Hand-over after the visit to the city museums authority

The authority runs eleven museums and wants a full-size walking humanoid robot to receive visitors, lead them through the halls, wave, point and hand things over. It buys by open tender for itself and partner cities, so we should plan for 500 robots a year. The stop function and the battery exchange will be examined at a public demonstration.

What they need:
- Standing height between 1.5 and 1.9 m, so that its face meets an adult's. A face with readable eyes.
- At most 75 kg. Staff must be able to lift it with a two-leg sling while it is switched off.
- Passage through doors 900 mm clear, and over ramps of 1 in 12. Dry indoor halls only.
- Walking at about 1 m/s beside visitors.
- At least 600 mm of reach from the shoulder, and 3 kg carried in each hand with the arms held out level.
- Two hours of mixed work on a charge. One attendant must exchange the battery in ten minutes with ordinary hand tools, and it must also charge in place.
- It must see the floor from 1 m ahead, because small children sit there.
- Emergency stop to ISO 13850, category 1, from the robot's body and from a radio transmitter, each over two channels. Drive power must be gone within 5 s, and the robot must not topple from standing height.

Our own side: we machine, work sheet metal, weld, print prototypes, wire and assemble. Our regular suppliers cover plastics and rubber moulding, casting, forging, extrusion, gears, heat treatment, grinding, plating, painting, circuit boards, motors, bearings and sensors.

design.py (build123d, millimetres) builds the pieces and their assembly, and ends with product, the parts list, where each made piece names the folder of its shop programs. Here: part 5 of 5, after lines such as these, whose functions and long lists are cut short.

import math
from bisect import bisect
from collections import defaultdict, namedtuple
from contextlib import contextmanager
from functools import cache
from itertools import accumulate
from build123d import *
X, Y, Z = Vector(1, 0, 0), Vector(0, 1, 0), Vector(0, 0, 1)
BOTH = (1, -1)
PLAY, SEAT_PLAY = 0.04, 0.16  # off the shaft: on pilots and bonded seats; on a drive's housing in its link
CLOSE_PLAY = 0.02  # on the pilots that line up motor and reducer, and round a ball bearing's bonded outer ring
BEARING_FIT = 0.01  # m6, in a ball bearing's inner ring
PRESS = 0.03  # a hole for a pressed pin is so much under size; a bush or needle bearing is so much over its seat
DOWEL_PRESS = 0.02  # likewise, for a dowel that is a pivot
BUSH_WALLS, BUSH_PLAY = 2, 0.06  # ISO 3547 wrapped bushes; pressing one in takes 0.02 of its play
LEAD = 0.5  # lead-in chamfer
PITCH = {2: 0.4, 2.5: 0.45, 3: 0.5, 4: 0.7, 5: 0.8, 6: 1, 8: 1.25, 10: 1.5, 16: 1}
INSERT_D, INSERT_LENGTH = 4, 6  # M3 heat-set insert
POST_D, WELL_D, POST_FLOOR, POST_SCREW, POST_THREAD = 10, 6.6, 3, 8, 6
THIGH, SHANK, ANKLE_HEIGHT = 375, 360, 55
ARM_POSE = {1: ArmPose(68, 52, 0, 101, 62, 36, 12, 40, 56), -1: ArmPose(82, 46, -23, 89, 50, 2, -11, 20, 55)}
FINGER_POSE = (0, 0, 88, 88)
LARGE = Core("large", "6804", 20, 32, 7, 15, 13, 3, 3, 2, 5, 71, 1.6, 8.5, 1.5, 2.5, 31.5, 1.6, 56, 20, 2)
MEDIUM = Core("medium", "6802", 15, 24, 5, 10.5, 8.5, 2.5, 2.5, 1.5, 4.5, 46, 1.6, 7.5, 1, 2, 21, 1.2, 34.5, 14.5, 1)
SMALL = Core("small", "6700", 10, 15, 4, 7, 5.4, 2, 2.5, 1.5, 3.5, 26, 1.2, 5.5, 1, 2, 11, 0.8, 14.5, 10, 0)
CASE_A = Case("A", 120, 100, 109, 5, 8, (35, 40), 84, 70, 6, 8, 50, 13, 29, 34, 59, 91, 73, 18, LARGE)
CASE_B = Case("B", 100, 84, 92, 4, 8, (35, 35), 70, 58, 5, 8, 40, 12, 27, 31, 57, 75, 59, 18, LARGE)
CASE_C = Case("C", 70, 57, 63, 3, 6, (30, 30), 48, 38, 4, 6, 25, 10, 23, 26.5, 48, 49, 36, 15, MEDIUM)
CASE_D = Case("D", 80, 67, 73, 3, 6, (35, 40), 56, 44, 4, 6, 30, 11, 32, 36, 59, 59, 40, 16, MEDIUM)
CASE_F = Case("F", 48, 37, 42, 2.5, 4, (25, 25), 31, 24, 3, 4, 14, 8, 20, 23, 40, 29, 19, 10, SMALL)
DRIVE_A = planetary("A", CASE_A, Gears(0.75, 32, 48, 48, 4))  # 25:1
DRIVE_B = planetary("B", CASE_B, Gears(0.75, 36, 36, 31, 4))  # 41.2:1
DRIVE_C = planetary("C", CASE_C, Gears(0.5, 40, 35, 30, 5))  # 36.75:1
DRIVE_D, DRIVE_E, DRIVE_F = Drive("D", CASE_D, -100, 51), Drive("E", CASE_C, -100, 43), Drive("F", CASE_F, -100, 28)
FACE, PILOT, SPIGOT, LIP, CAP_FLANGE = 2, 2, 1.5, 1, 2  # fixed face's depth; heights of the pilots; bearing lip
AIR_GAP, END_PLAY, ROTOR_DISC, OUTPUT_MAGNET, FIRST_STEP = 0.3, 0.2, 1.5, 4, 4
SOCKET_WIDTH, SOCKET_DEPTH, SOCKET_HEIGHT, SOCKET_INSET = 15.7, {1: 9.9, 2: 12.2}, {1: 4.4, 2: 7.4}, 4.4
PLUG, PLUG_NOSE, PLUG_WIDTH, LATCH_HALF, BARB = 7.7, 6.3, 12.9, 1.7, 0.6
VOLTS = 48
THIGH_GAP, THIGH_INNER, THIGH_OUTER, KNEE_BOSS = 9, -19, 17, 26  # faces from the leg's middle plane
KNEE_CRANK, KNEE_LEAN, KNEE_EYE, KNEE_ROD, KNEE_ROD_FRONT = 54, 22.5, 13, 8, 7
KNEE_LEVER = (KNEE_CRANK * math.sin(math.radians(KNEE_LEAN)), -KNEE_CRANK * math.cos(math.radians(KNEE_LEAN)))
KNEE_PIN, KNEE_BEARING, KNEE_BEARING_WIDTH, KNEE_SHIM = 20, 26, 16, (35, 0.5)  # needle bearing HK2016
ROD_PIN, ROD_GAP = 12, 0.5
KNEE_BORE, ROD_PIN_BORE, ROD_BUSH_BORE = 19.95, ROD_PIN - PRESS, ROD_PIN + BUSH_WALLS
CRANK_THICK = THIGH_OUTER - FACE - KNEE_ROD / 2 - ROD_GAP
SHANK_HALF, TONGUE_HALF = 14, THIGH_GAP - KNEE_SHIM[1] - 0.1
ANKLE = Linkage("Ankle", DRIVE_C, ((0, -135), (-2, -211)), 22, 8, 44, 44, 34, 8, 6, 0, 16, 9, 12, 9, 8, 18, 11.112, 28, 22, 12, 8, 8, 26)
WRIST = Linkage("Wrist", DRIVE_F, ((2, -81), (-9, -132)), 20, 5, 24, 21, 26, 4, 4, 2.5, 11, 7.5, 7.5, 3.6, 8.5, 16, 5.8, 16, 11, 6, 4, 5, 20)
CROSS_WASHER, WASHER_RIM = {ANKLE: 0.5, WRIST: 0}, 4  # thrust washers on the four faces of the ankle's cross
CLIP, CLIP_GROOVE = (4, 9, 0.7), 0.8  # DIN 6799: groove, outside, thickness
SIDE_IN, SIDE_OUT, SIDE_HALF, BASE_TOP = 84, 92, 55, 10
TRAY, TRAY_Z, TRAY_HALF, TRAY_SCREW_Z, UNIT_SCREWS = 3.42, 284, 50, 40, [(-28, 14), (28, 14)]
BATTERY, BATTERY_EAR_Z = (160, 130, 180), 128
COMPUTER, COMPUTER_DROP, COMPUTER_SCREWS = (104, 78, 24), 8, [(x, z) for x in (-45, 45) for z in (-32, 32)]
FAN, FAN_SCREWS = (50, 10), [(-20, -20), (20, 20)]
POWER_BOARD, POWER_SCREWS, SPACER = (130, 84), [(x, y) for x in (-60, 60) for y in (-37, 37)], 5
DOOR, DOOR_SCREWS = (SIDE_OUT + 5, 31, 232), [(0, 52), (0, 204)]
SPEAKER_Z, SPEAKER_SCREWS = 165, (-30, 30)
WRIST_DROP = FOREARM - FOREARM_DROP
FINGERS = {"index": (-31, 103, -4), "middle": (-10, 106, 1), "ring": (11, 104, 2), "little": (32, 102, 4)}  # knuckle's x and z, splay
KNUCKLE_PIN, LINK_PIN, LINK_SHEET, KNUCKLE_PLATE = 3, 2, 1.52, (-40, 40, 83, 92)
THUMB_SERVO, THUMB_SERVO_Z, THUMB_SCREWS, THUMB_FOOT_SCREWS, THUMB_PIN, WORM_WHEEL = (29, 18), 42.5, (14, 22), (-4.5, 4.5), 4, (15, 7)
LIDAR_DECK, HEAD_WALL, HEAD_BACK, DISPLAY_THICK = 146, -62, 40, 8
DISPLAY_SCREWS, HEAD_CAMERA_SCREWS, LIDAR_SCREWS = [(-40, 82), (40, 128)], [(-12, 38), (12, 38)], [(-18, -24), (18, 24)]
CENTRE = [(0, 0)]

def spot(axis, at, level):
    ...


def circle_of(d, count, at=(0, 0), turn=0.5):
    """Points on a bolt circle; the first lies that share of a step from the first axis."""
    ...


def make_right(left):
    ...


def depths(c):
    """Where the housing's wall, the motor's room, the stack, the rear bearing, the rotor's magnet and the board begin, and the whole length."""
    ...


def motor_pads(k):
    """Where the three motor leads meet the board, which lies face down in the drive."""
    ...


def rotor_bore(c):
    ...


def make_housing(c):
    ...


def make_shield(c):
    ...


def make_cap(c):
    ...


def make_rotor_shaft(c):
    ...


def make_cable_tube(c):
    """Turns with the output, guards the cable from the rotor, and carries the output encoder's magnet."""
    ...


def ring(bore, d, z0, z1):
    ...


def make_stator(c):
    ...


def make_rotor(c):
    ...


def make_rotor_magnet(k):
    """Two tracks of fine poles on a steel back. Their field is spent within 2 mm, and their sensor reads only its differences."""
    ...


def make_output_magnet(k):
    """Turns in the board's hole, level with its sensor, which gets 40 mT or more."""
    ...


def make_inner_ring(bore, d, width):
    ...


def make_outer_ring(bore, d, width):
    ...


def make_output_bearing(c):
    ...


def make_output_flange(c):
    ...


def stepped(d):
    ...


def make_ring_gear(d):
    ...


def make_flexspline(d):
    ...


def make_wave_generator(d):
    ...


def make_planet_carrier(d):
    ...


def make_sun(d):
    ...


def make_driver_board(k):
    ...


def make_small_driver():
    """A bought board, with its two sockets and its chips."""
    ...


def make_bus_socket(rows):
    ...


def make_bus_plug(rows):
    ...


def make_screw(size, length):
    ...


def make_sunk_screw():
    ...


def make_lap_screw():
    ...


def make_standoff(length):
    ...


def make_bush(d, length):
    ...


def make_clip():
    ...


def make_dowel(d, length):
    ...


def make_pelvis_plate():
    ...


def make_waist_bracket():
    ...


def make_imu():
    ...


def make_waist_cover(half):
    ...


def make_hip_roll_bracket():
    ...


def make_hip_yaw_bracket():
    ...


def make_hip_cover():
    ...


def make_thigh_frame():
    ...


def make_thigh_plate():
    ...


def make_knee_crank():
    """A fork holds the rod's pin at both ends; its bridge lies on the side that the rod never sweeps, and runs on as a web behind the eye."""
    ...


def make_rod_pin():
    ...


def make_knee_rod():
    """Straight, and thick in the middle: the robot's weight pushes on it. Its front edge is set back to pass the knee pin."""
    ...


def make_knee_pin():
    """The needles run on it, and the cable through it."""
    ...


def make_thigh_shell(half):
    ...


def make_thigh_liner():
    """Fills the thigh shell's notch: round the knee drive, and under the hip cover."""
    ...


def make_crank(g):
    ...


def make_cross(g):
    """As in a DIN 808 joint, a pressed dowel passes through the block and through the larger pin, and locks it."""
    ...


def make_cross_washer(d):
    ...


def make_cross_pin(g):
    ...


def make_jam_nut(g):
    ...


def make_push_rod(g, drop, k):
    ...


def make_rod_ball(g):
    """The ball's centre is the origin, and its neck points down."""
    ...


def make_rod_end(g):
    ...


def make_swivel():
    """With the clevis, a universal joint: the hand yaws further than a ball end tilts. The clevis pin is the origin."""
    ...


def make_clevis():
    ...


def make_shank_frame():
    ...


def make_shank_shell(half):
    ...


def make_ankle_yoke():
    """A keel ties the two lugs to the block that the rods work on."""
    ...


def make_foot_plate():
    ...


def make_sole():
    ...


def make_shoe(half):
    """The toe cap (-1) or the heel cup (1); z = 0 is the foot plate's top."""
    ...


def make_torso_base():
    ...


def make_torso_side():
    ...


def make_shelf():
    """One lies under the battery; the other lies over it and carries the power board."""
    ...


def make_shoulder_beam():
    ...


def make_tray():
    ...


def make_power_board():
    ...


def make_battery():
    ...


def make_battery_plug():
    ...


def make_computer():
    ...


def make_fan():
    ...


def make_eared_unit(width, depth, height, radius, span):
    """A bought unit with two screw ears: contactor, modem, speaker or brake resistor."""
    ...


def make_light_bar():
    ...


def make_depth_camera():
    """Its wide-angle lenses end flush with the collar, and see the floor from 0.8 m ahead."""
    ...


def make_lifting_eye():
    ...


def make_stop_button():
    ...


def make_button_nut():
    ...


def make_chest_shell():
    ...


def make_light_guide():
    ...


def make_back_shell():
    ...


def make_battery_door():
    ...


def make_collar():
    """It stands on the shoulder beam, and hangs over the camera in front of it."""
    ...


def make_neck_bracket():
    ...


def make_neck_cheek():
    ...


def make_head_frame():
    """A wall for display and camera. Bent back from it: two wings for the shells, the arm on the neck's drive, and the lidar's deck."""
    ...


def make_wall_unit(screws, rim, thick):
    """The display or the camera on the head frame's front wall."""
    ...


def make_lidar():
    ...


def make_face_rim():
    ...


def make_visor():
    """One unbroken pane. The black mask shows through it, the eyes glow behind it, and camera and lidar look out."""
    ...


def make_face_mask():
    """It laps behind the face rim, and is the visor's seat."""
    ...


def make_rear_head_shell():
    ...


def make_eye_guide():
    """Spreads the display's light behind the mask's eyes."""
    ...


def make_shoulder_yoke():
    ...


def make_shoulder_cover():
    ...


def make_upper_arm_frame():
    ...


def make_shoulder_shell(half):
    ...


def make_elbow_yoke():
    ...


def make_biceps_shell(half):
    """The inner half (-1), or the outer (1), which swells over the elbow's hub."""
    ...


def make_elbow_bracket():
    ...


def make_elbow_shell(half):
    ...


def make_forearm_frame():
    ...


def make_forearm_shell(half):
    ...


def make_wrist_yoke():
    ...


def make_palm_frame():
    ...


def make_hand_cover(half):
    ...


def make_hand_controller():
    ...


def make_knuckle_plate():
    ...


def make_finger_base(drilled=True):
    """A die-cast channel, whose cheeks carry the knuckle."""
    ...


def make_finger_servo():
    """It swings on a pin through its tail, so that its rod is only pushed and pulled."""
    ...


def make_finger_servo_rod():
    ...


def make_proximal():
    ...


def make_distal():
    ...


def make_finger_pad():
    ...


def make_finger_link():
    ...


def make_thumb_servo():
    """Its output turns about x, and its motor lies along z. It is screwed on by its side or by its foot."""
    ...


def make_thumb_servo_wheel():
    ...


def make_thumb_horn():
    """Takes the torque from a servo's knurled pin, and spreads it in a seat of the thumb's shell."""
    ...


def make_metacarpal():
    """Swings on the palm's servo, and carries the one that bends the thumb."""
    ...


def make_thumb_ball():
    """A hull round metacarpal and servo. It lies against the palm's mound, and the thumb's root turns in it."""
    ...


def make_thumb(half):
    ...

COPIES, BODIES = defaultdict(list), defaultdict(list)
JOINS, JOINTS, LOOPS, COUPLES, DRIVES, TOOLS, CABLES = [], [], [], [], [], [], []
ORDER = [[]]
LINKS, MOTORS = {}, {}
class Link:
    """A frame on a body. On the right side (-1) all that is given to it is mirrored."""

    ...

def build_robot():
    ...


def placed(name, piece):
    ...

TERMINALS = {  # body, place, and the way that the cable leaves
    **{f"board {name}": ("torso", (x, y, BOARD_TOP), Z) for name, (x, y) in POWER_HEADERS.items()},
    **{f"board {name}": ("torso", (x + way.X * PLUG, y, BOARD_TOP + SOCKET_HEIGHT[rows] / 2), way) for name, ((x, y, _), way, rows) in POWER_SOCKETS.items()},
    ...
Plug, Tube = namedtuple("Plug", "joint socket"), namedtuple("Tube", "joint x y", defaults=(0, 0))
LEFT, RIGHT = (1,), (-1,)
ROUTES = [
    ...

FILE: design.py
    (1.5, LEFT, "motion fan", ("torso", (-58, 70, 300), (-58.5, 74, 297), (-56.5, 77.5, 294.5)), "motion cooler"),
    (2, LEFT, "motion inertial unit", ("torso", (-95, 53, 190), (-96, 44, 176), (-99, -20, 70), (-94, -24, 28), (-72, -19, 19), (-33, -13, 18), (-16, -8, 18), (-0.5, 1, 3), (0, 3, -5)),
     Tube("waist", 0, 3.8), ("pelvis", (3, 3, 49), (3, 3, 40)), "inertial unit"),
    (1, BOTH, "controller swing", ("palm", (2, -12, 55), (-6, -16, 52), (-10.5, -13, 43.5)), "swing servo"),
    (1, BOTH, "controller index", ("palm", (4.5, -13.5, 58), (-15, -15.5, 63.5)), "index servo"),
    (1, BOTH, "controller middle", ("palm", (9.5, -13.5, 58.5), (-3.5, -15.5, 64.5)), "middle servo"),
    (1, BOTH, "controller ring", ("palm", (13.5, -15.5, 60.5)), "ring servo"),
    (1, BOTH, "controller little", ("palm", (25.5, -14.5, 58.5), (27, -14, 60.5)), "little servo"),
    (1, BOTH, "bend servo", ("thumb metacarpal", (-39, -12, 38.5), (-27.5, -11, 33), (-17.5, -8, 32.5)), ("palm", (-30, -16, 42), (-20, -17, 54), (-6, -15, 59), (5, -11.5, 56)), "controller bend"),
    (2.5, LEFT, Plug("lower wrist crank", 1), ("forearm", (27.5, -13.5, -156.5), (20, -20, -172)), ("wrist cross", (9.5, -10, 1.5), (13.5, -8.5, -1.5)),
     ("palm", (16.5, 5.5, 7), (19.5, 1.5, 9), (20.5, -10, 19), (17.5, -15.5, 20.5), (-12.5, -20, 21.5), (-15, -10, 44)), "controller"),
    (2.5, RIGHT, Plug("lower wrist crank", 1), ("forearm", (28, -14, -157.5), (20, -20, -172)), ("wrist cross", (9, -9.5, 2.5), (12.5, -8.5, -3.5)),
     ("palm", (17.5, 5, 5.5), (20, 2, 9.5), (20, -9.5, 19), (17, -15.5, 20.5), (-12.5, -20, 21.5), (-15.5, -10, 44)), "controller"),
]


def on_side(table, name, side):
    return table.get(name) or table[Link(None, None, side).named(name)]

def stations(item, side):
    """The body, the place and, where it is fixed, the direction at each point of one stretch."""
    if isinstance(item, str):
        body, at, way = TERMINALS[item]
        link, places = on_side(LINKS, body, side).on_side(side), [(at, way)]
    elif isinstance(item, (Plug, Tube)):
        link, c, _ = on_side(MOTORS, item.joint, side)
        k, board = c.core, depths(c).board
        reach, rise = (12.5, 2) if k is SMALL else (k.board / 2 - SOCKET_INSET + PLUG, SOCKET_HEIGHT[k.rows] / 2)
        if isinstance(item, Plug):
            places = [((item.socket * reach, 0, -board - k.laminate - rise), item.socket * X)]
        else:
            places = [((item.x, item.y, -depth), Z) for depth in (0.4 * board, 0.7 * board)]
    else:
        link, places = on_side(LINKS, item[0], side).on_side(side), [(at, None) for at in item[1:]]
    return [(link.body, link.point(at), way and link.way(way)) for at, way in places]


def lay_cable(d, stretches):
    points = stretches[0]
    for stretch in stretches[1:]:
        points += sorted(stretch, key=lambda s: (s[1] - points[-1][1]).length) if stretch[0][2] else stretch
    through = []
    for k, (body, at, way) in enumerate(points):
        before, after = at - points[max(k - 1, 0)][1], points[min(k + 1, len(points) - 1)][1] - at
        tangent = before * after.length**2 + after * before.length**2 if 0 < k < len(points) - 1 else way * (-1 if k else 1)
        through.append([body, list(at), list(way * math.copysign(1, way.dot(tangent)) if way else tangent.normalized())])
    CABLES.append({"d": d, "finish": "black rubber", "through": through})


def lay_motor_leads(link, c):
    k, t = c.core, depths(c)
    coil, depth = c.gap / 2 + AIR_GAP + 0.8, t.stack + c.stack + 0.6 * k.winding
    for x, y in motor_pads(k):
        out = Vector(x, -y) / k.pads
        bend = [(out * coil - depth * Z, -out), (out * k.pads - (depth + 3 * k.lead) * Z, Z)] if coil - k.pads > k.lead else [(out * k.pads - (t.stack + c.stack + k.winding) * Z, -Z)]
        lay_cable(k.lead, [[(link.body, link.point(at), link.way(way))] for at, way in (*bend, (out * k.pads - t.board * Z, Z))])


def wire_robot():
    for d, sides, *route in ROUTES:
        for side in sides:
            lay_cable(d, [stations(item, side) for item in route])
    for link, c, _ in MOTORS.values():
        lay_motor_leads(link, c)


# ======== The product

AL6061, AL7075, STEEL, BEARING_STEEL, NYLON, PC_ABS = "aluminium 6061-T6", "aluminium 7075-T6", "alloy steel 42CrMo4", "bearing steel 100Cr6", "PA6-GF30", "PC-ABS"
BLACK, BRIGHT, WHITE, SLATE, DARK = "black anodised aluminium", "anodised aluminium", "#f1f0f2 paint", "#34354a paint", "#18181a paint"
LINEAR_SERVO = "micro linear servo actuator 12 V, 12 mm stroke, 200 N, self-locking lead screw, with potentiometer"
WORM_SERVO = "worm gear servo 12 V 1.3 N m, 16 mm coreless motor, planetary and worm stages 600:1, with potentiometer"


def made(material, finish, **more):
    return {"material": material, "finish": finish, **more}


def bought(name, grams, finish="steel", material="steel", threads=()):
    return {"bought": name, "grams": grams, "finish": finish, "material": material, **({"threads": threads} if threads else {})}


def threads(size, axis, points, mouth, end, male=False):
    return [{"male": male, "d": size, "pitch": PITCH[size], "from": list(spot(axis, at, mouth)), "to": list(spot(axis, at, end))} for at in points]


def drive_pieces():
    pieces = {}
    for c, stator, rotor, torque in ((CASE_A, 390, 135, 3.5), (CASE_B, 285, 105, 2.2), (CASE_C, 118, 45, 0.65), (CASE_D, 210, 54, 0.85), (CASE_F, 35, 13, 0.12)):
        motor = f"frameless brushless motor {c.stator} x {c.stack}, 48 V, {torque} N m rated"
        pieces |= {f"Housing {c.name}": made(AL6061, BLACK), f"End shield {c.name}": made(AL6061, BLACK), f"Drive cap {c.name}": made(AL6061, BLACK),
                   f"Rotor shaft {c.name}": made(AL7075, "aluminium"), f"Cable tube {c.name}": made(AL7075, "aluminium"),
                   f"Stator {c.name}": bought(motor, stator, "copper"), f"Rotor {c.name}": bought(motor, rotor)}
    for d, grams in ((DRIVE_A, (330, 330, 300, 230, 10)), (DRIVE_B, (220, 210, 190, 130, 10)), (DRIVE_C, (90, 80, 95, 50, 6)),
                     (DRIVE_D, (130, 125, 210, 35, 50)), (DRIVE_E, (90, 80, 120, 20, 35)), (DRIVE_F, (36, 28, 55, 8, 12))):
        c = d.case
        kind = f"{'compound' if stepped(d) else 'two-stage'} planetary reducer {c.d} mm" if d.gears else f"strain wave reducer size {round(d.teeth / 2.54)}"
        unit = f"{kind}, {abs(d.ratio):g}:1, with sealed crossed roller bearing"
        names = ("Crossed roller bearing", "Output flange", *(("Ring gear", "Planet carrier", "Sun gear") if d.ratio > 0 else ("Circular spline", "Flexspline", "Wave generator")))
        for name, mass, finish in zip(names, grams, ("blackened steel",) * 3 + ("steel",) * 2):
            pieces[f"{name} {d.name}"] = bought(unit, mass, finish)
        pieces[f"Output flange {d.name}"]["threads"] = threads(c.out_bolt, "z", circle_of(c.out_circle, c.out_bolts), 0, 1 - c.race)
    for k in (LARGE, MEDIUM, SMALL):
        for part in ("inner", "outer"):
            pieces[f"Bearing {k.bearing} {part} ring"] = bought("ball bearing 6700-2RS, 10 x 15 x 4", 1) if k is SMALL else {"bought": f"BEARING {k.bearing}"}
        pieces[f"Rotor encoder ring {k.name}"] = bought(f"multipole nonius encoder disc {k.disc} x {ROTOR_DISC}, steel back", round(0.007 * (k.disc**2 - k.journal**2), 1))
        pieces[f"Output encoder ring {k.name}"] = bought(f"absolute encoder ring magnet {k.magnet} x {OUTPUT_MAGNET}, diametral, N42SH", round(0.024 * (k.magnet**2 - k.tube**2), 1))
        pieces[f"Driver board {k.name}"] = bought("miniature servo driver 48 V 3 A, CAN, with two encoders", 3, "green plastic", "FR4") if k is SMALL else made("FR4", "green plastic")
    return pieces


def fasteners():
    """Cap screws are 12.9, and set with medium thread lock; the screws in moulded shells have a nylon patch."""
    pieces = {}
    for name in COPIES:
        kind, _, size = name.partition(" ")
        if kind in ("Screw", "Dowel"):
            pieces[name] = {"bought": f"{'ISO4762' if kind == 'Screw' else 'ISO2338'} {size}"}
        elif kind == "Bush":
            d, outside, length = map(int, size.split("x"))
            pieces[name] = bought(f"PTFE-lined wrapped plain bearing bush {d} x {outside} x {length}", round(0.024 * (d + 1) * length, 1), "bronze", "phosphor bronze")
        elif kind == "Standoff":
            length = int(size.partition("x")[2])
            ends = threads(3, "z", CENTRE, 0, 1 - POST_THREAD, male=True) + threads(3, "z", CENTRE, length, length - POST_SCREW)
            pieces[name] = bought(f"male-female hexagon spacer {size}", round(0.2 * length), "zinc steel", threads=ends)
    return pieces


COMPUTER_THREADS = threads(3, "z", COMPUTER_SCREWS, 0, POST_THREAD) + threads(3, "z", FAN_SCREWS, COMPUTER[2], COMPUTER[2] - 7)
THUMB_THREADS = threads(2, "y", [(0, u) for u in THUMB_SCREWS], THUMB_SERVO[1] / 2, THUMB_SERVO[1] / 2 - 6) + threads(2, "z", [(u, 0) for u in THUMB_FOOT_SCREWS], THUMB_SERVO[0], THUMB_SERVO[0] - 5)
PIECES = {
    **drive_pieces(),
    "Pelvis plate": made(AL7075, BLACK),
    "Waist bracket": made(AL7075, BLACK),
    "Hip roll bracket": made(AL7075, BLACK),
    "Hip yaw bracket": made(AL7075, BLACK),
    "Left knee crank": made(AL7075, BLACK),
    "Right knee crank": made(AL7075, BLACK),
    "Knee rod": made(STEEL, "blackened steel"),
    "Ankle yoke": made(AL7075, BLACK),
    "Shoulder yoke": made(AL7075, BLACK),
    "Upper arm frame": made(AL7075, BLACK),
    "Left elbow yoke": made(AL7075, BLACK),
    "Right elbow yoke": made(AL7075, BLACK),
    "Left elbow bracket": made(AL7075, BLACK),
    "Right elbow bracket": made(AL7075, BLACK),
    "Left thigh frame": made(AL7075, BLACK),
    "Right thigh frame": made(AL7075, BLACK),
    "Left thigh plate": made(AL7075, BLACK),
    "Right thigh plate": made(AL7075, BLACK),
    "Left shank frame": made(AL7075, BLACK),
    "Right shank frame": made(AL7075, BLACK),
    "Left forearm frame": made(AL6061, BLACK),
    "Right forearm frame": made(AL6061, BLACK),
    "Left palm frame": made(AL6061, BLACK),
    "Right palm frame": made(AL6061, BLACK),
    "Torso base": made(AL6061, BRIGHT),
    "Torso side": made(AL6061, BRIGHT),
    "Shelf": made(AL6061, BRIGHT),
    "Shoulder beam": made(AL6061, BRIGHT),
    "Neck bracket": made(AL6061, BRIGHT),
    "Finger base": made("aluminium A380", "aluminium"),
    "Foot plate": made(AL7075, BLACK),
    "Wrist yoke": made(AL7075, BLACK),
    "Knee pin": made(BEARING_STEEL, "steel"),
    "Ankle crank": made(AL7075, BRIGHT),
    "Ankle cross": made(STEEL, "blackened steel"),
    "Long ankle rod": made(AL7075, BRIGHT),
    "Short ankle rod": made(AL7075, BRIGHT),
    "Ankle rod end": bought("spherical rod end M8, necked ball with 6 mm bore", 30, threads=threads(ANKLE.stud, "z", CENTRE, ANKLE.reach, ANKLE.reach + 2 * ANKLE.stud, male=True)),
    "Ankle rod ball": bought("spherical rod end M8, necked ball with 6 mm bore", 11),
    "Ankle jam nut": {"bought": f"ISO4035 M{ANKLE.stud}"},
    "Ankle cross pin": made(STEEL, "steel"),
    **{f"Cross washer {d}": bought(f"PTFE-faced thrust washer {d} x {d + 2 * WASHER_RIM} x {CROSS_WASHER[ANKLE]}", 0.7, "bronze", "phosphor bronze") for d in (ANKLE.pin, ANKLE.dowel)},
    "Wrist crank": made(AL7075, BRIGHT),
    "Wrist cross": made(STEEL, "blackened steel"),
    "Long wrist rod": made(AL7075, BRIGHT),
    "Short wrist rod": made(AL7075, BRIGHT),
    "Wrist rod end": bought("high-misalignment spherical rod end M4, 28 degrees, necked ball with 4 mm bore", 5, threads=threads(WRIST.stud, "z", CENTRE, WRIST.reach, WRIST.reach + 2 * WRIST.stud, male=True)),
    "Wrist rod ball": bought("high-misalignment spherical rod end M4, 28 degrees, necked ball with 4 mm bore", 4),
    "Wrist jam nut": {"bought": f"ISO4035 M{WRIST.stud}"},
    "Wrist cross pin": made(STEEL, "steel"),
    "Wrist swivel": made(STEEL, "blackened steel"),
    "Wrist clevis": bought("clevis 4 x 8 with M4 male thread", 7, "zinc steel", threads=threads(WRIST.stud, "z", CENTRE, WRIST.reach, WRIST.reach + 2 * WRIST.stud, male=True)),
    "Swivel clip": {"bought": f"DIN6799 {CLIP[0]}"},
    "Knee bearing": bought("drawn cup needle roller bearing HK2016, 20 x 26 x 16, greased", 16),
    "Knee thrust washer": bought("PTFE-faced thrust washer 20 x 35 x 0.5", 1, "bronze", "phosphor bronze"),
    "Sole": made("rubber", "black rubber"),
    "Computer tray": made("aluminium 5052-H32", BRIGHT),
    "Finger link": made("stainless steel 304", "stainless steel"),
    "Knuckle plate": made("aluminium 5052-H32", BRIGHT),
    "Front waist cover": made(PC_ABS, SLATE),
    "Left front thigh shell": made(PC_ABS, WHITE, inside=DARK),
    "Right front thigh shell": made(PC_ABS, WHITE, inside=DARK),
    "Left front shoulder shell": made(PC_ABS, WHITE),
    "Right front shoulder shell": made(PC_ABS, WHITE),
    "Left inner biceps shell": made(PC_ABS, WHITE),
    "Right inner biceps shell": made(PC_ABS, WHITE),
    "Left inner elbow shell": made(PC_ABS, WHITE),
    "Right inner elbow shell": made(PC_ABS, WHITE),
    "Front shank shell": made(PC_ABS, WHITE),
    "Front forearm shell": made(PC_ABS, WHITE, inside=DARK),
    "Left front hand cover": made(PC_ABS, DARK),
    "Right front hand cover": made(PC_ABS, DARK),
    "Rear waist cover": made(PC_ABS, SLATE),
    "Left rear thigh shell": made(PC_ABS, WHITE, inside=DARK),
    "Right rear thigh shell": made(PC_ABS, WHITE, inside=DARK),
    "Left rear shoulder shell": made(PC_ABS, WHITE),
    "Right rear shoulder shell": made(PC_ABS, WHITE),
    "Left outer biceps shell": made(PC_ABS, WHITE),
    "Right outer biceps shell": made(PC_ABS, WHITE),
    "Left outer elbow shell": made(PC_ABS, WHITE),
    "Right outer elbow shell": made(PC_ABS, WHITE),
    "Rear shank shell": made(PC_ABS, WHITE),
    "Rear forearm shell": made(PC_ABS, WHITE, inside=DARK),
    "Left rear hand cover": made(PC_ABS, DARK),
    "Right rear hand cover": made(PC_ABS, DARK),
    "Toe cap": made(PC_ABS, WHITE),
    "Heel cup": made(PC_ABS, WHITE),
    "Chest shell": made(PC_ABS, WHITE),
    "Back shell": made(PC_ABS, WHITE),
    "Battery door": made(PC_ABS, WHITE),
    "Face rim": made(PC_ABS, WHITE),
    "Rear head shell": made(PC_ABS, WHITE, inside=DARK),
    "Shell screw": {"bought": "ISO10642 M3x8"},
    "Lap screw": {"bought": "TAPPING 2.9x9.5"},
    "Collar": made(PC_ABS, "#55566a paint"),
    "Visor": made("PC", "clear"),
    "Face mask": made(PC_ABS, "#0b0b10 plastic"),
    "Shoulder cover": made(PC_ABS, DARK),
    "Hip cover": made(PC_ABS, DARK),
    "Left thigh liner": made(PC_ABS, DARK),
    "Right thigh liner": made(PC_ABS, DARK),
    "Light guide": made("PC", "#3fbfee plastic"),
    "Eye light guide": made("PC", "#4aa8f0 plastic"),
    "Head frame": made("aluminium 5052-H32", BLACK),
    "Neck cheek": made(PC_ABS, "black plastic"),
    "Finger proximal": made(NYLON, "black plastic"),
    "Finger distal": made(NYLON, "black plastic"),
    "Finger pad": made("TPE", "black rubber"),
    "Thumb metacarpal": made(AL7075, BLACK),
    "Front thumb shell": made(PC_ABS, DARK),
    "Rear thumb shell": made(PC_ABS, DARK),
    "Thumb ball": made(PC_ABS, DARK),
    "Thumb horn": made(AL7075, BLACK),
    "Finger servo": bought(LINEAR_SERVO, 19, BLACK, AL6061),
    "Finger servo rod": bought(LINEAR_SERVO, 3),
    "Thumb servo": bought(WORM_SERVO, 34, BLACK, AL6061, THUMB_THREADS),
    "Thumb servo wheel": bought(WORM_SERVO, 11),
    "Thumb pin": bought("knurled pin 4 x 24", 2),
    "Inertial unit": bought("inertial measurement unit (IMU) 5 V", 25, BLACK, AL6061),
    "Power board": made("FR4", "green plastic"),
    **{f"Bus socket {4 * rows}-way": bought(f"keyed board socket Micro-Fit+ {rows} x 4, 600 V, 13 A a contact", rows, "black plastic", "PA6") for rows in SOCKET_HEIGHT},
    **{f"Bus plug {4 * rows}-way": bought(f"latching cable plug Micro-Fit+ {rows} x 4 with crimp contacts, 600 V, 13 A a contact", rows, "black plastic", "PA6") for rows in SOCKET_HEIGHT},
    "Hand controller": bought("six-channel servo controller module, CAN, 48 V to 12 V 4 A", 4, "green plastic", "FR4"),
    "Board spacer": bought("spacer sleeve 3.2 x 6 x 5", 1, BRIGHT, AL6061),
    "Battery": bought("LiFePO4 battery pack 48 V 15 Ah with protection board, fuse, thermistor, main switch and charging socket", 7000, BLACK, AL6061, threads(3, "y", DOOR_SCREWS, BATTERY[1] - SIDE_HALF, BATTERY[1] - SIDE_HALF - POST_THREAD)),
    "Motion computer": bought("embedded motion computer with heat sink 12 V 35 W", 380, BRIGHT, AL6061, COMPUTER_THREADS),
    "Perception computer": bought("embedded perception computer with heat sink 12 V 40 W", 380, BRIGHT, AL6061, COMPUTER_THREADS),
    "Fan": bought("fan 50 x 10, 12 V 1.5 W", 20, "black plastic", "PBT-GF30"),
    "Contactor": bought("sealed DC contactor 100 A, coil 12 V 3 W", 190, "black plastic", "PBT-GF30"),
    "Modem": bought("5G modem with two-channel radio stop receiver 12 V 5 W", 70, "black plastic", "ABS"),
    "Speaker": bought("active speaker with microphone array 12 V 5 W", 60, "black plastic", "ABS"),
    "Light bar": bought("LED light strip on carrier 12 V 3 W", 30, "white plastic", "PC"),
    "Depth camera": bought("stereo depth camera with three M12 lenses, 150 x 120 degrees, USB 5 V 3 W", 110, BLACK, AL6061),
    "Brake resistor": bought("aluminium-housed brake resistor 3.3 ohm 50 W", 35, BRIGHT, AL6061),
    "Lifting eye": bought("wire rope lifting loop with M8 ferrule, 140 kg", 40, "blackened steel", threads=threads(8, "z", CENTRE, 0, -9, male=True)),
    "Stop button": bought("emergency stop button 16 mm, two break contacts", 25, "red plastic", "PA6", threads(16, "z", CENTRE, 0, -20, male=True)),
    "Stop button nut": bought("panel nut M16x1", 3, threads=threads(16, "z", CENTRE, 0, 3)),
    "Eye display": bought("4-inch display module with USB hub and crimp header 12 V 2 W", 80, "black plastic", "ABS", threads(3, "y", DISPLAY_SCREWS, HEAD_WALL, HEAD_WALL - 5)),
    "Face camera": bought("camera module, USB 5 V 1 W", 20, "black plastic", "ABS", threads(3, "y", HEAD_CAMERA_SCREWS, HEAD_WALL, HEAD_WALL - 5)),
    "Lidar": bought("3D lidar 12 V 6.5 W", 265, BLACK, AL6061, threads(3, "z", LIDAR_SCREWS, 0, 5)),
    "Rod pin": made(BEARING_STEEL, "steel"),
    "Battery plug": bought("keyed cable plug XT60, 30 A, 60 A peak", 4, "yellow plastic", "PA6"),
    "Knurled pin 3x16": bought("end-knurled hinge pin 3 x 16", 0.9),
    "Knurled pin 2x8": bought("end-knurled hinge pin 2 x 8", 0.2),
    "Knurled pin 2x10": bought("end-knurled hinge pin 2 x 10", 0.25),
    "Insert M3": {"bought": "INSERT M3x6"},
}


def close_fits():
    """The sizes that are held closer than the general tolerance: pilots, bonded seats, bearing seats, and what is pressed."""
    fits = defaultdict(list)

    def hold(piece, band, d, level, axis="z", at=(0, 0)):
        fits[piece].append({"at": list(spot(axis, circle_of(d, 4, at)[0], level)), "size": band, **({"ra": 0.8} if band[-1] == "6" else {})})

    for c in (CASE_A, CASE_B, CASE_C, CASE_D, CASE_F):
        k, t, (housing, shield, shaft) = c.core, depths(c), (f"{piece} {c.name}" for piece in ("Housing", "End shield", "Rotor shaft"))
        for piece, z in ((housing, -c.gear - 1), (shield, 1 - t.rear - k.width)):
            hold(piece, "JS6", k.outer + CLOSE_PLAY, z)
            hold(shaft, "js6", k.journal + BEARING_FIT, z)
        hold(housing, "js6", c.body - CLOSE_PLAY, LIP / 3 - c.gear)
        hold(housing, "js9", c.body - SEAT_PLAY, -c.seat - 2)
        hold(housing, "H7", c.stator, -t.stack - 2)
        hold(shield, "js6", c.stator - CLOSE_PLAY, LEAD - c.end)
        hold(shaft, "js7", rotor_bore(c) - PLAY, -t.stack - c.stack / 2)
        hold(f"Cable tube {c.name}", "js8", k.tube - PLAY, -c.race / 2)
    for s, side in ((1, "Left"), (-1, "Right")):
        for half, x in (("frame", -s), ("plate", s)):
            hold(f"{side} thigh {half}", "JS6", KNEE_BEARING, x * (THIGH_GAP + KNEE_BEARING_WIDTH / 2), "x", (0, -THIGH))
        hold(f"{side} shank frame", "JS6", KNEE_BORE, 0, "x")
        hold(f"{side} shank frame", "JS6", ROD_PIN_BORE, TONGUE_HALF - 2, "x", KNEE_LEVER)
        hold(f"{side} knee crank", "JS6", ROD_PIN_BORE, CRANK_THICK - 2, "z", (s * KNEE_CRANK, 0))
        for g, frame, drop in ((ANKLE, "shank", SHANK), (WRIST, "forearm", WRIST_DROP)):
            hold(f"{side} {frame} frame", "H7", g.pin + BUSH_WALLS, (g.cross + g.cheek) / 2, "x", (0, -drop))
    for g in (ANKLE, WRIST):
        hold(f"{g.name} cross", "H7", g.pin, g.cross / 2 - 2, "x")
        hold(f"{g.name} cross", "JS7", g.dowel - DOWEL_PRESS, g.cross / 2 - 2, "y")
        hold(f"{g.name} cross pin", "js6", g.pin - CLOSE_PLAY / 2, g.cross / 2)
        hold(f"{g.name} yoke", "H7", g.dowel + BUSH_WALLS, (g.cross + g.cheek) / 2, "y")
    for z in (0, -THIGH):
        hold("Knee rod", "H7", ROD_BUSH_BORE, 0, "x", (0, z))
    hold("Knee pin", "h6", KNEE_PIN, 0)
    hold("Rod pin", "js6", ROD_PIN, 0)
    return {piece: {"general": "ISO 2768-mK", "features": features} for piece, features in fits.items()}


REAMED_TOGETHER = [["Left thigh frame", "Left thigh plate"], ["Right thigh frame", "Right thigh plate"], ["Ankle yoke", "Foot plate"], ["Pelvis plate", "Waist bracket"]]  # their dowel holes
ARM_JOINTS = ("shoulder pitch", "shoulder roll", "arm yaw", "elbow", "forearm roll", "wrist pitch", "wrist yaw", "thumb swing", "thumb bend", *(f"{name} finger" for name in FINGERS))
LEG_JOINTS = ("hip roll", "hip yaw", "hip pitch", "knee", "ankle pitch", "ankle roll")
SIDES = {1: "left", -1: "right"}


def arm(side, *angles):
    drawn = (*ARM_POSE[side], *FINGER_POSE)
    return {f"{SIDES[side]} {joint}": to - now for joint, to, now in zip(ARM_JOINTS, angles or drawn, drawn)}


def leg(side, *angles):
    """Angles from the standing leg."""
    return {f"{SIDES[side]} {joint}": to for joint, to in zip(LEG_JOINTS, angles or (0,) * len(LEG_JOINTS))}


SWING_FORWARD, SWING_BACK = (28, 14, 0, 50, 0, 0, 0, 15, 32, 25, 25, 25, 25), (-22, 14, 0, 25, 0, 0, 0, 15, 32, 25, 25, 25, 25)
SHOW = [
    # It waves to a visitor.
    {"move": arm(-1, 85, 44, 5, 90, 46, 0, 18, 5, 8, 2, 2, 2, 2) | arm(1, 10, 18, 0, 40, 0, 0, 0, 15, 32, 25, 25, 25, 25) | {"neck yaw": -20, "neck pitch": 10}, "seconds": 1.1},
    # It leads the way.
    {"move": arm(-1, *SWING_FORWARD) | arm(1, *SWING_BACK) | leg(1, 4, 0, 38, 52, 16, 4) | {"waist": 8, "neck yaw": 0, "neck pitch": 0}, "seconds": 0.9},
    {"move": leg(1) | {"waist": 0}, "seconds": 0.5},
    {"move": arm(1, *SWING_FORWARD) | arm(-1, *SWING_BACK) | leg(-1, 8, 16, 38, 52, 16, 8) | {"waist": -8}, "seconds": 0.7},
    {"move": leg(-1) | {"waist": 0}, "seconds": 0.5},
    {"move": leg(1, 6, 22, 10, 22, 12, 4) | arm(1, 60, 40, 20, 25, -30, -15, -12, 50, 47, 2, 85, 85, 85) | {"waist": 55, "neck yaw": 30, "neck pitch": -10}, "seconds": 1.2},
    {"move": leg(1) | arm(1) | arm(-1) | {"waist": 0, "neck yaw": 0, "neck pitch": 0}, "seconds": 1.3},
]

if __name__ == "__main__":
    build_robot()
    wire_robot()
    assembly = Compound(children=[
        *placed("Housing A", make_housing(CASE_A)),  # Housing A
        *placed("End shield A", make_shield(CASE_A)),  # End shield A
        *placed("Drive cap A", make_cap(CASE_A)),  # Drive cap A
        *placed("Rotor shaft A", make_rotor_shaft(CASE_A)),  # Rotor shaft A
        *placed("Cable tube A", make_cable_tube(CASE_A)),  # Cable tube A
        *placed("Stator A", make_stator(CASE_A)),  # Stator A
        *placed("Rotor A", make_rotor(CASE_A)),  # Rotor A
        *placed("Housing B", make_housing(CASE_B)),  # Housing B
        *placed("End shield B", make_shield(CASE_B)),  # End shield B
        *placed("Drive cap B", make_cap(CASE_B)),  # Drive cap B
        *placed("Rotor shaft B", make_rotor_shaft(CASE_B)),  # Rotor shaft B
        *placed("Cable tube B", make_cable_tube(CASE_B)),  # Cable tube B
        *placed("Stator B", make_stator(CASE_B)),  # Stator B
        *placed("Rotor B", make_rotor(CASE_B)),  # Rotor B
        *placed("Housing C", make_housing(CASE_C)),  # Housing C
        *placed("End shield C", make_shield(CASE_C)),  # End shield C
        *placed("Drive cap C", make_cap(CASE_C)),  # Drive cap C
        *placed("Rotor shaft C", make_rotor_shaft(CASE_C)),  # Rotor shaft C
        *placed("Cable tube C", make_cable_tube(CASE_C)),  # Cable tube C
        *placed("Stator C", make_stator(CASE_C)),  # Stator C
        *placed("Rotor C", make_rotor(CASE_C)),  # Rotor C
        *placed("Housing D", make_housing(CASE_D)),  # Housing D
        *placed("End shield D", make_shield(CASE_D)),  # End shield D
        *placed("Drive cap D", make_cap(CASE_D)),  # Drive cap D
        *placed("Rotor shaft D", make_rotor_shaft(CASE_D)),  # Rotor shaft D
        *placed("Cable tube D", make_cable_tube(CASE_D)),  # Cable tube D
        *placed("Stator D", make_stator(CASE_D)),  # Stator D
        *placed("Rotor D", make_rotor(CASE_D)),  # Rotor D
        *placed("Housing F", make_housing(CASE_F)),  # Housing F
        *placed("End shield F", make_shield(CASE_F)),  # End shield F
        *placed("Drive cap F", make_cap(CASE_F)),  # Drive cap F
        *placed("Rotor shaft F", make_rotor_shaft(CASE_F)),  # Rotor shaft F
        *placed("Cable tube F", make_cable_tube(CASE_F)),  # Cable tube F
        *placed("Stator F", make_stator(CASE_F)),  # Stator F
        *placed("Rotor F", make_rotor(CASE_F)),  # Rotor F
        *placed("Crossed roller bearing A", make_output_bearing(DRIVE_A.case)),  # Crossed roller bearing A
        *placed("Output flange A", make_output_flange(DRIVE_A.case)),  # Output flange A
        *placed("Ring gear A", make_ring_gear(DRIVE_A)),  # Ring gear A
        *placed("Planet carrier A", make_planet_carrier(DRIVE_A)),  # Planet carrier A
        *placed("Sun gear A", make_sun(DRIVE_A)),  # Sun gear A
        *placed("Crossed roller bearing B", make_output_bearing(DRIVE_B.case)),  # Crossed roller bearing B
        *placed("Output flange B", make_output_flange(DRIVE_B.case)),  # Output flange B
        *placed("Ring gear B", make_ring_gear(DRIVE_B)),  # Ring gear B
        *placed("Planet carrier B", make_planet_carrier(DRIVE_B)),  # Planet carrier B
        *placed("Sun gear B", make_sun(DRIVE_B)),  # Sun gear B
        *placed("Crossed roller bearing C", make_output_bearing(DRIVE_C.case)),  # Crossed roller bearing C
        *placed("Output flange C", make_output_flange(DRIVE_C.case)),  # Output flange C
        *placed("Ring gear C", make_ring_gear(DRIVE_C)),  # Ring gear C
        *placed("Planet carrier C", make_planet_carrier(DRIVE_C)),  # Planet carrier C
        *placed("Sun gear C", make_sun(DRIVE_C)),  # Sun gear C
        *placed("Crossed roller bearing D", make_output_bearing(DRIVE_D.case)),  # Crossed roller bearing D
        *placed("Output flange D", make_output_flange(DRIVE_D.case)),  # Output flange D
        *placed("Circular spline D", make_ring_gear(DRIVE_D)),  # Circular spline D
        *placed("Flexspline D", make_flexspline(DRIVE_D)),  # Flexspline D
        *placed("Wave generator D", make_wave_generator(DRIVE_D)),  # Wave generator D
        *placed("Crossed roller bearing E", make_output_bearing(DRIVE_E.case)),  # Crossed roller bearing E
        *placed("Output flange E", make_output_flange(DRIVE_E.case)),  # Output flange E
        *placed("Circular spline E", make_ring_gear(DRIVE_E)),  # Circular spline E
        *placed("Flexspline E", make_flexspline(DRIVE_E)),  # Flexspline E
        *placed("Wave generator E", make_wave_generator(DRIVE_E)),  # Wave generator E
        *placed("Crossed roller bearing F", make_output_bearing(DRIVE_F.case)),  # Crossed roller bearing F
        *placed("Output flange F", make_output_flange(DRIVE_F.case)),  # Output flange F
        *placed("Circular spline F", make_ring_gear(DRIVE_F)),  # Circular spline F
        *placed("Flexspline F", make_flexspline(DRIVE_F)),  # Flexspline F
        *placed("Wave generator F", make_wave_generator(DRIVE_F)),  # Wave generator F
        *placed("Bearing 6804 inner ring", make_inner_ring(LARGE.journal, LARGE.outer, LARGE.width)),  # Bearing 6804 inner ring
        *placed("Bearing 6804 outer ring", make_outer_ring(LARGE.journal, LARGE.outer, LARGE.width)),  # Bearing 6804 outer ring
        *placed("Rotor encoder ring large", make_rotor_magnet(LARGE)),  # Rotor encoder ring large
        *placed("Output encoder ring large", make_output_magnet(LARGE)),  # Output encoder ring large
        *placed("Driver board large", make_driver_board(LARGE)),  # Driver board large
        *placed("Bearing 6802 inner ring", make_inner_ring(MEDIUM.journal, MEDIUM.outer, MEDIUM.width)),  # Bearing 6802 inner ring
        *placed("Bearing 6802 outer ring", make_outer_ring(MEDIUM.journal, MEDIUM.outer, MEDIUM.width)),  # Bearing 6802 outer ring
        *placed("Rotor encoder ring medium", make_rotor_magnet(MEDIUM)),  # Rotor encoder ring medium
        *placed("Output encoder ring medium", make_output_magnet(MEDIUM)),  # Output encoder ring medium
        *placed("Driver board medium", make_driver_board(MEDIUM)),  # Driver board medium
        *placed("Bearing 6700 inner ring", make_inner_ring(SMALL.journal, SMALL.outer, SMALL.width)),  # Bearing 6700 inner ring
        *placed("Bearing 6700 outer ring", make_outer_ring(SMALL.journal, SMALL.outer, SMALL.width)),  # Bearing 6700 outer ring
        *placed("Rotor encoder ring small", make_rotor_magnet(SMALL)),  # Rotor encoder ring small
        *placed("Output encoder ring small", make_output_magnet(SMALL)),  # Output encoder ring small
        *placed("Driver board small", make_small_driver()),  # Driver board small
        *placed("Pelvis plate", make_pelvis_plate()),  # Pelvis plate
        *placed("Waist bracket", make_waist_bracket()),  # Waist bracket
        *placed("Hip roll bracket", make_hip_roll_bracket()),  # Hip roll bracket
        *placed("Hip yaw bracket", make_hip_yaw_bracket()),  # Hip yaw bracket
        *placed("Left knee crank", make_knee_crank()),  # Left knee crank
        *placed("Right knee crank", make_right(make_knee_crank())),  # Right knee crank
        *placed("Knee rod", make_knee_rod()),  # Knee rod
        *placed("Ankle yoke", make_ankle_yoke()),  # Ankle yoke
        *placed("Shoulder yoke", make_shoulder_yoke()),  # Shoulder yoke
        *placed("Upper arm frame", make_upper_arm_frame()),  # Upper arm frame
        *placed("Left elbow yoke", make_elbow_yoke()),  # Left elbow yoke
        *placed("Right elbow yoke", make_right(make_elbow_yoke())),  # Right elbow yoke
        *placed("Left elbow bracket", make_elbow_bracket()),  # Left elbow bracket
        *placed("Right elbow bracket", make_right(make_elbow_bracket())),  # Right elbow bracket
        *placed("Left thigh frame", make_thigh_frame()),  # Left thigh frame
        *placed("Right thigh frame", make_right(make_thigh_frame())),  # Right thigh frame
        *placed("Left thigh plate", make_thigh_plate()),  # Left thigh plate
        *placed("Right thigh plate", make_right(make_thigh_plate())),  # Right thigh plate
        *placed("Left shank frame", make_shank_frame()),  # Left shank frame
        *placed("Right shank frame", make_right(make_shank_frame())),  # Right shank frame
        *placed("Left forearm frame", make_forearm_frame()),  # Left forearm frame
        *placed("Right forearm frame", make_right(make_forearm_frame())),  # Right forearm frame
        *placed("Left palm frame", make_palm_frame()),  # Left palm frame
        *placed("Right palm frame", make_right(make_palm_frame())),  # Right palm frame
        *placed("Torso base", make_torso_base()),  # Torso base
        *placed("Torso side", make_torso_side()),  # Torso side
        *placed("Shelf", make_shelf()),  # Shelf
        *placed("Shoulder beam", make_shoulder_beam()),  # Shoulder beam
        *placed("Neck bracket", make_neck_bracket()),  # Neck bracket
        *placed("Finger base", make_finger_base()),  # Finger base
        *placed("Foot plate", make_foot_plate()),  # Foot plate
        *placed("Wrist yoke", make_wrist_yoke()),  # Wrist yoke
        *placed("Knee pin", make_knee_pin()),  # Knee pin
        *placed("Ankle crank", make_crank(ANKLE)),  # Ankle crank
        *placed("Ankle cross", make_cross(ANKLE)),  # Ankle cross
        *placed("Long ankle rod", make_push_rod(ANKLE, SHANK, 0)),  # Long ankle rod
        *placed("Short ankle rod", make_push_rod(ANKLE, SHANK, 1)),  # Short ankle rod
        *placed("Ankle rod end", make_rod_end(ANKLE)),  # Ankle rod end
        *placed("Ankle rod ball", make_rod_ball(ANKLE)),  # Ankle rod ball
        *placed("Ankle jam nut", make_jam_nut(ANKLE)),  # Ankle jam nut
        *placed("Ankle cross pin", make_cross_pin(ANKLE)),  # Ankle cross pin
        *placed("Cross washer 12", make_cross_washer(ANKLE.pin)),  # Cross washer 12
        *placed("Cross washer 8", make_cross_washer(ANKLE.dowel)),  # Cross washer 8
        *placed("Wrist crank", make_crank(WRIST)),  # Wrist crank
        *placed("Wrist cross", make_cross(WRIST)),  # Wrist cross
        *placed("Long wrist rod", make_push_rod(WRIST, WRIST_DROP, 0)),  # Long wrist rod
        *placed("Short wrist rod", make_push_rod(WRIST, WRIST_DROP, 1)),  # Short wrist rod
        *placed("Wrist rod end", make_rod_end(WRIST)),  # Wrist rod end
        *placed("Wrist rod ball", make_rod_ball(WRIST)),  # Wrist rod ball
        *placed("Wrist jam nut", make_jam_nut(WRIST)),  # Wrist jam nut
        *placed("Wrist cross pin", make_cross_pin(WRIST)),  # Wrist cross pin
        *placed("Wrist swivel", make_swivel()),  # Wrist swivel
        *placed("Wrist clevis", make_clevis()),  # Wrist clevis
        *placed("Swivel clip", make_clip()),  # Swivel clip
        *placed("Bush 4x6x5", make_bush(4, 5)),  # Bush 4x6x5
        *placed("Bush 6x8x5", make_bush(6, 5)),  # Bush 6x8x5
        *placed("Bush 6x8x10", make_bush(6, 10)),  # Bush 6x8x10
        *placed("Bush 8x10x8", make_bush(8, 8)),  # Bush 8x10x8
        *placed("Bush 12x14x8", make_bush(12, 8)),  # Bush 12x14x8
        *placed("Knee bearing", ring(KNEE_PIN + BUSH_PLAY, KNEE_BEARING + PRESS, 0, KNEE_BEARING_WIDTH)),  # Knee bearing
        *placed("Knee thrust washer", ring(KNEE_PIN + 0.2, KNEE_SHIM[0], 0, KNEE_SHIM[1])),  # Knee thrust washer
        *placed("Sole", make_sole()),  # Sole
        *placed("Computer tray", make_tray()),  # Computer tray
        *placed("Finger link", make_finger_link()),  # Finger link
        *placed("Knuckle plate", make_knuckle_plate()),  # Knuckle plate
        *placed("Front waist cover", make_waist_cover(-1)),  # Front waist cover
        *placed("Left front thigh shell", make_thigh_shell(-1)),  # Left front thigh shell
        *placed("Right front thigh shell", make_right(make_thigh_shell(-1))),  # Right front thigh shell
        *placed("Left front shoulder shell", make_shoulder_shell(-1)),  # Left front shoulder shell
        *placed("Right front shoulder shell", make_right(make_shoulder_shell(-1))),  # Right front shoulder shell
        *placed("Left inner biceps shell", make_biceps_shell(-1)),  # Left inner biceps shell
        *placed("Right inner biceps shell", make_right(make_biceps_shell(-1))),  # Right inner biceps shell
        *placed("Left inner elbow shell", make_elbow_shell(-1)),  # Left inner elbow shell
        *placed("Right inner elbow shell", make_right(make_elbow_shell(-1))),  # Right inner elbow shell
        *placed("Front shank shell", make_shank_shell(-1)),  # Front shank shell
        *placed("Front forearm shell", make_forearm_shell(-1)),  # Front forearm shell
        *placed("Left front hand cover", make_hand_cover(-1)),  # Left front hand cover
        *placed("Right front hand cover", make_right(make_hand_cover(-1))),  # Right front hand cover
        *placed("Rear waist cover", make_waist_cover(1)),  # Rear waist cover
        *placed("Left rear thigh shell", make_thigh_shell(1)),  # Left rear thigh shell
        *placed("Right rear thigh shell", make_right(make_thigh_shell(1))),  # Right rear thigh shell
        *placed("Left rear shoulder shell", make_shoulder_shell(1)),  # Left rear shoulder shell
        *placed("Right rear shoulder shell", make_right(make_shoulder_shell(1))),  # Right rear shoulder shell
        *placed("Left outer biceps shell", make_biceps_shell(1)),  # Left outer biceps shell
        *placed("Right outer biceps shell", make_right(make_biceps_shell(1))),  # Right outer biceps shell
        *placed("Left outer elbow shell", make_elbow_shell(1)),  # Left outer elbow shell
        *placed("Right outer elbow shell", make_right(make_elbow_shell(1))),  # Right outer elbow shell
        *placed("Rear shank shell", make_shank_shell(1)),  # Rear shank shell
        *placed("Rear forearm shell", make_forearm_shell(1)),  # Rear forearm shell
        *placed("Left rear hand cover", make_hand_cover(1)),  # Left rear hand cover
        *placed("Right rear hand cover", make_right(make_hand_cover(1))),  # Right rear hand cover
        *placed("Toe cap", make_shoe(-1)),  # Toe cap
        *placed("Heel cup", make_shoe(1)),  # Heel cup
        *placed("Chest shell", make_chest_shell()),  # Chest shell
        *placed("Back shell", make_back_shell()),  # Back shell
        *placed("Battery door", make_battery_door()),  # Battery door
        *placed("Face rim", make_face_rim()),  # Face rim
        *placed("Rear head shell", make_rear_head_shell()),  # Rear head shell
        *placed("Shell screw", make_sunk_screw()),  # Shell screw
        *placed("Lap screw", make_lap_screw()),  # Lap screw
        *placed("Collar", make_collar()),  # Collar
        *placed("Visor", make_visor()),  # Visor
        *placed("Face mask", make_face_mask()),  # Face mask
        *placed("Shoulder cover", make_shoulder_cover()),  # Shoulder cover
        *placed("Hip cover", make_hip_cover()),  # Hip cover
        *placed("Left thigh liner", make_thigh_liner()),  # Left thigh liner
        *placed("Right thigh liner", make_right(make_thigh_liner())),  # Right thigh liner
        *placed("Light guide", make_light_guide()),  # Light guide
        *placed("Eye light guide", make_eye_guide()),  # Eye light guide
        *placed("Head frame", make_head_frame()),  # Head frame
        *placed("Neck cheek", make_neck_cheek()),  # Neck cheek
        *placed("Finger proximal", make_proximal()),  # Finger proximal
        *placed("Finger distal", make_distal()),  # Finger distal
        *placed("Finger pad", make_finger_pad()),  # Finger pad
        *placed("Thumb metacarpal", make_metacarpal()),  # Thumb metacarpal
        *placed("Front thumb shell", make_thumb(-1)),  # Front thumb shell
        *placed("Rear thumb shell", make_thumb(1)),  # Rear thumb shell
        *placed("Thumb ball", make_thumb_ball()),  # Thumb ball
        *placed("Thumb horn", make_thumb_horn()),  # Thumb horn
        *placed("Finger servo", make_finger_servo()),  # Finger servo
        *placed("Finger servo rod", make_finger_servo_rod()),  # Finger servo rod

        *placed("Thumb servo", make_thumb_servo()),  # Thumb servo
        *placed("Thumb servo wheel", make_thumb_servo_wheel()),  # Thumb servo wheel
        *placed("Thumb pin", make_dowel(THUMB_PIN + PRESS, 24)),  # Thumb pin
        *placed("Inertial unit", make_imu()),  # Inertial unit
        *placed("Power board", make_power_board()),  # Power board
        *placed("Bus socket 4-way", make_bus_socket(1)),  # Bus socket 4-way
        *placed("Bus socket 8-way", make_bus_socket(2)),  # Bus socket 8-way
        *placed("Bus plug 4-way", make_bus_plug(1)),  # Bus plug 4-way
        *placed("Bus plug 8-way", make_bus_plug(2)),  # Bus plug 8-way
        *placed("Hand controller", make_hand_controller()),  # Hand controller
        *placed("Board spacer", ring(3.2, 6, 0, SPACER)),  # Board spacer
        *placed("Battery", make_battery()),  # Battery
        *placed("Motion computer", make_computer()),  # Motion computer
        *placed("Perception computer", make_computer()),  # Perception computer
        *placed("Fan", make_fan()),  # Fan
        *placed("Contactor", make_eared_unit(42, 42, 46, 20, UNIT_SCREWS[1][0])),  # Contactor
        *placed("Modem", make_eared_unit(46, 52, 16, 3, UNIT_SCREWS[1][0])),  # Modem
        *placed("Speaker", make_eared_unit(50, 36, 16, 12, SPEAKER_SCREWS[1])),  # Speaker
        *placed("Light bar", make_light_bar()),  # Light bar
        *placed("Depth camera", make_depth_camera()),  # Depth camera
        *placed("Brake resistor", make_eared_unit(50, 16, 16, 1, SPEAKER_SCREWS[1])),  # Brake resistor
        *placed("Lifting eye", make_lifting_eye()),  # Lifting eye
        *placed("Stop button", make_stop_button()),  # Stop button
        *placed("Stop button nut", make_button_nut()),  # Stop button nut
        *placed("Eye display", make_wall_unit(DISPLAY_SCREWS, 10, DISPLAY_THICK)),  # Eye display
        *placed("Face camera", make_wall_unit(HEAD_CAMERA_SCREWS, 8, 14)),  # Face camera
        *placed("Lidar", make_lidar()),  # Lidar
        *placed("Rod pin", make_rod_pin()),  # Rod pin
        *placed("Battery plug", make_battery_plug()),  # Battery plug
        *placed("Knurled pin 3x16", make_dowel(KNUCKLE_PIN + PRESS, 16)),  # Knurled pin 3x16
        *placed("Knurled pin 2x8", make_dowel(LINK_PIN + PRESS, 8)),  # Knurled pin 2x8
        *placed("Knurled pin 2x10", make_dowel(LINK_PIN + PRESS, 10)),  # Knurled pin 2x10
        *placed("Insert M3", ring(3, INSERT_D, -INSERT_LENGTH, 0)),  # Insert M3
        *placed("Dowel 2x16", make_dowel(2, 16)),  # Dowel 2x16
        *placed("Dowel 2x18", make_dowel(2, 18)),  # Dowel 2x18
        *placed("Dowel 3x10", make_dowel(3, 10)),  # Dowel 3x10
        *placed("Dowel 3x18", make_dowel(3, 18)),  # Dowel 3x18
        *placed("Dowel 4x8", make_dowel(4, 8)),  # Dowel 4x8
        *placed("Dowel 4x12", make_dowel(4, 12)),  # Dowel 4x12
        *placed("Dowel 4x26", make_dowel(4, 26)),  # Dowel 4x26
        *placed("Dowel 5x16", make_dowel(5, 16)),  # Dowel 5x16
        *placed("Dowel 8x45", make_dowel(8, 45)),  # Dowel 8x45
        *placed("Screw M2x6", make_screw(2, 6)),  # Screw M2x6
        *placed("Screw M2x8", make_screw(2, 8)),  # Screw M2x8
        *placed("Screw M2x12", make_screw(2, 12)),  # Screw M2x12
        *placed("Screw M2.5x12", make_screw(2.5, 12)),  # Screw M2.5x12
        *placed("Screw M2.5x25", make_screw(2.5, 25)),  # Screw M2.5x25
        *placed("Screw M3x6", make_screw(3, 6)),  # Screw M3x6
        *placed("Screw M3x8", make_screw(3, 8)),  # Screw M3x8
        *placed("Screw M3x10", make_screw(3, 10)),  # Screw M3x10
        *placed("Screw M3x12", make_screw(3, 12)),  # Screw M3x12
        *placed("Screw M3x16", make_screw(3, 16)),  # Screw M3x16
        *placed("Screw M3x30", make_screw(3, 30)),  # Screw M3x30
        *placed("Screw M3x35", make_screw(3, 35)),  # Screw M3x35
        *placed("Screw M3x40", make_screw(3, 40)),  # Screw M3x40
        *placed("Screw M4x10", make_screw(4, 10)),  # Screw M4x10
        *placed("Screw M4x12", make_screw(4, 12)),  # Screw M4x12
        *placed("Screw M4x16", make_screw(4, 16)),  # Screw M4x16
        *placed("Screw M4x20", make_screw(4, 20)),  # Screw M4x20
        *placed("Screw M4x35", make_screw(4, 35)),  # Screw M4x35
        *placed("Screw M5x12", make_screw(5, 12)),  # Screw M5x12
        *placed("Screw M5x16", make_screw(5, 16)),  # Screw M5x16
        *placed("Screw M5x20", make_screw(5, 20)),  # Screw M5x20
        *placed("Screw M5x25", make_screw(5, 25)),  # Screw M5x25
        *placed("Screw M5x35", make_screw(5, 35)),  # Screw M5x35
        *placed("Screw M5x40", make_screw(5, 40)),  # Screw M5x40
        *placed("Screw M6x12", make_screw(6, 12)),  # Screw M6x12
        *placed("Screw M6x16", make_screw(6, 16)),  # Screw M6x16
        *placed("Screw M6x25", make_screw(6, 25)),  # Screw M6x25
        *placed("Standoff M3x10", make_standoff(10)),  # Standoff M3x10
        *placed("Standoff M3x20", make_standoff(20)),  # Standoff M3x20
        *placed("Standoff M3x24", make_standoff(24)),  # Standoff M3x24
        *placed("Standoff M3x25", make_standoff(25)),  # Standoff M3x25
        *placed("Standoff M3x26", make_standoff(26)),  # Standoff M3x26
        *placed("Standoff M3x30", make_standoff(30)),  # Standoff M3x30
        *placed("Standoff M3x32", make_standoff(32)),  # Standoff M3x32
        *placed("Standoff M3x36", make_standoff(36)),  # Standoff M3x36
        *placed("Standoff M3x40", make_standoff(40)),  # Standoff M3x40
        *placed("Standoff M3x45", make_standoff(45)),  # Standoff M3x45
        *placed("Standoff M3x46", make_standoff(46)),  # Standoff M3x46
        *placed("Standoff M3x48", make_standoff(48)),  # Standoff M3x48
        *placed("Standoff M3x50", make_standoff(50)),  # Standoff M3x50
        *placed("Standoff M3x52", make_standoff(52)),  # Standoff M3x52
        *placed("Standoff M3x60", make_standoff(60)),  # Standoff M3x60
    ])
    product = {
        "name": "Full-size bipedal humanoid guide robot",
        "yearly": 500,
        "pieces": {name: entry if "bought" in entry else {"folder": name.lower().replace(" ", "_"), **entry} for name, entry in (PIECES | fasteners()).items()},
        "bodies": BODIES,
        "joins": JOINS,
        "joints": JOINTS,
        "loops": LOOPS,
        "couples": COUPLES,
        "drives": DRIVES,
        "tools": TOOLS,
        # Battery rail: 48 V from the pack, 7 A mean, 60 A peak, by two 4 mm2 cores and keyed XT60 plugs to the power board. The pack has the main switch, the fuse and the charging socket.
        # Drive rail: 48 V through the contactor, precharged by a relay. From 57 V a chopper leads what the motors give back into the brake resistor.
        # It feeds five fused chains of power and CAN: each leg 30 A (the left one by way of the waist), each arm 7 A, the neck 3 A.
        # PTFE cores to each pole: 3 x 0.75 mm2 to the knee, 1.5 and 1 in the shank; 0.5 to the elbow, 0.34 to the hand; 0.2 in the neck.
        # Stop: the button and the radio each break both channels. The motion computer sees that on the stop monitor's lead and crouches; 3 s later either channel's timer drops
        # the contactor by itself. It stays out until the computer gives START. The computers stay on, and no joint has a brake.
        # Each motor has three leads to the driver in its own cap: large 15 A, 40 A peak; medium 6 A, 15 A peak; small 3 A. The sensors of both encoders sit on that driver.
        # Each arm's chain ends at the hand controller, which gives 12 V, 4 A to six servos, by one lead each.
        # Motion rail: 12 V, 3.1 A for the motion computer, which has the five CAN lines and feeds its fan and the inertial unit.
        # Vision rail: 12 V, 4.5 A for the perception computer, which feeds its fan and the depth camera, and by 12 V and a USB pair the display with face camera and lidar.
        # Auxiliary rail: 12 V, 1.5 A for coils, modem, speaker and light bar, each from its own header.
        # The spare plug on the last driver of a chain holds its CAN terminator.
        # Cables are threaded with their bare crimp contacts, which then click into the plugs.
        # But for the battery's, the contactor's and the motors' leads, each cable is one sleeve with its supply, return and data cores, and is tied down on each side of a joint
        "cables": CABLES,
        "order": ORDER[0],
        "show": SHOW,
        "balances": True,
        "tolerances": close_fits() | {"together": REAMED_TOGETHER},
        "spec": {"grams": 66000, "size": [None, None, 1700], "volts": VOLTS, "watts": 330, "run_hours": 2},
    }
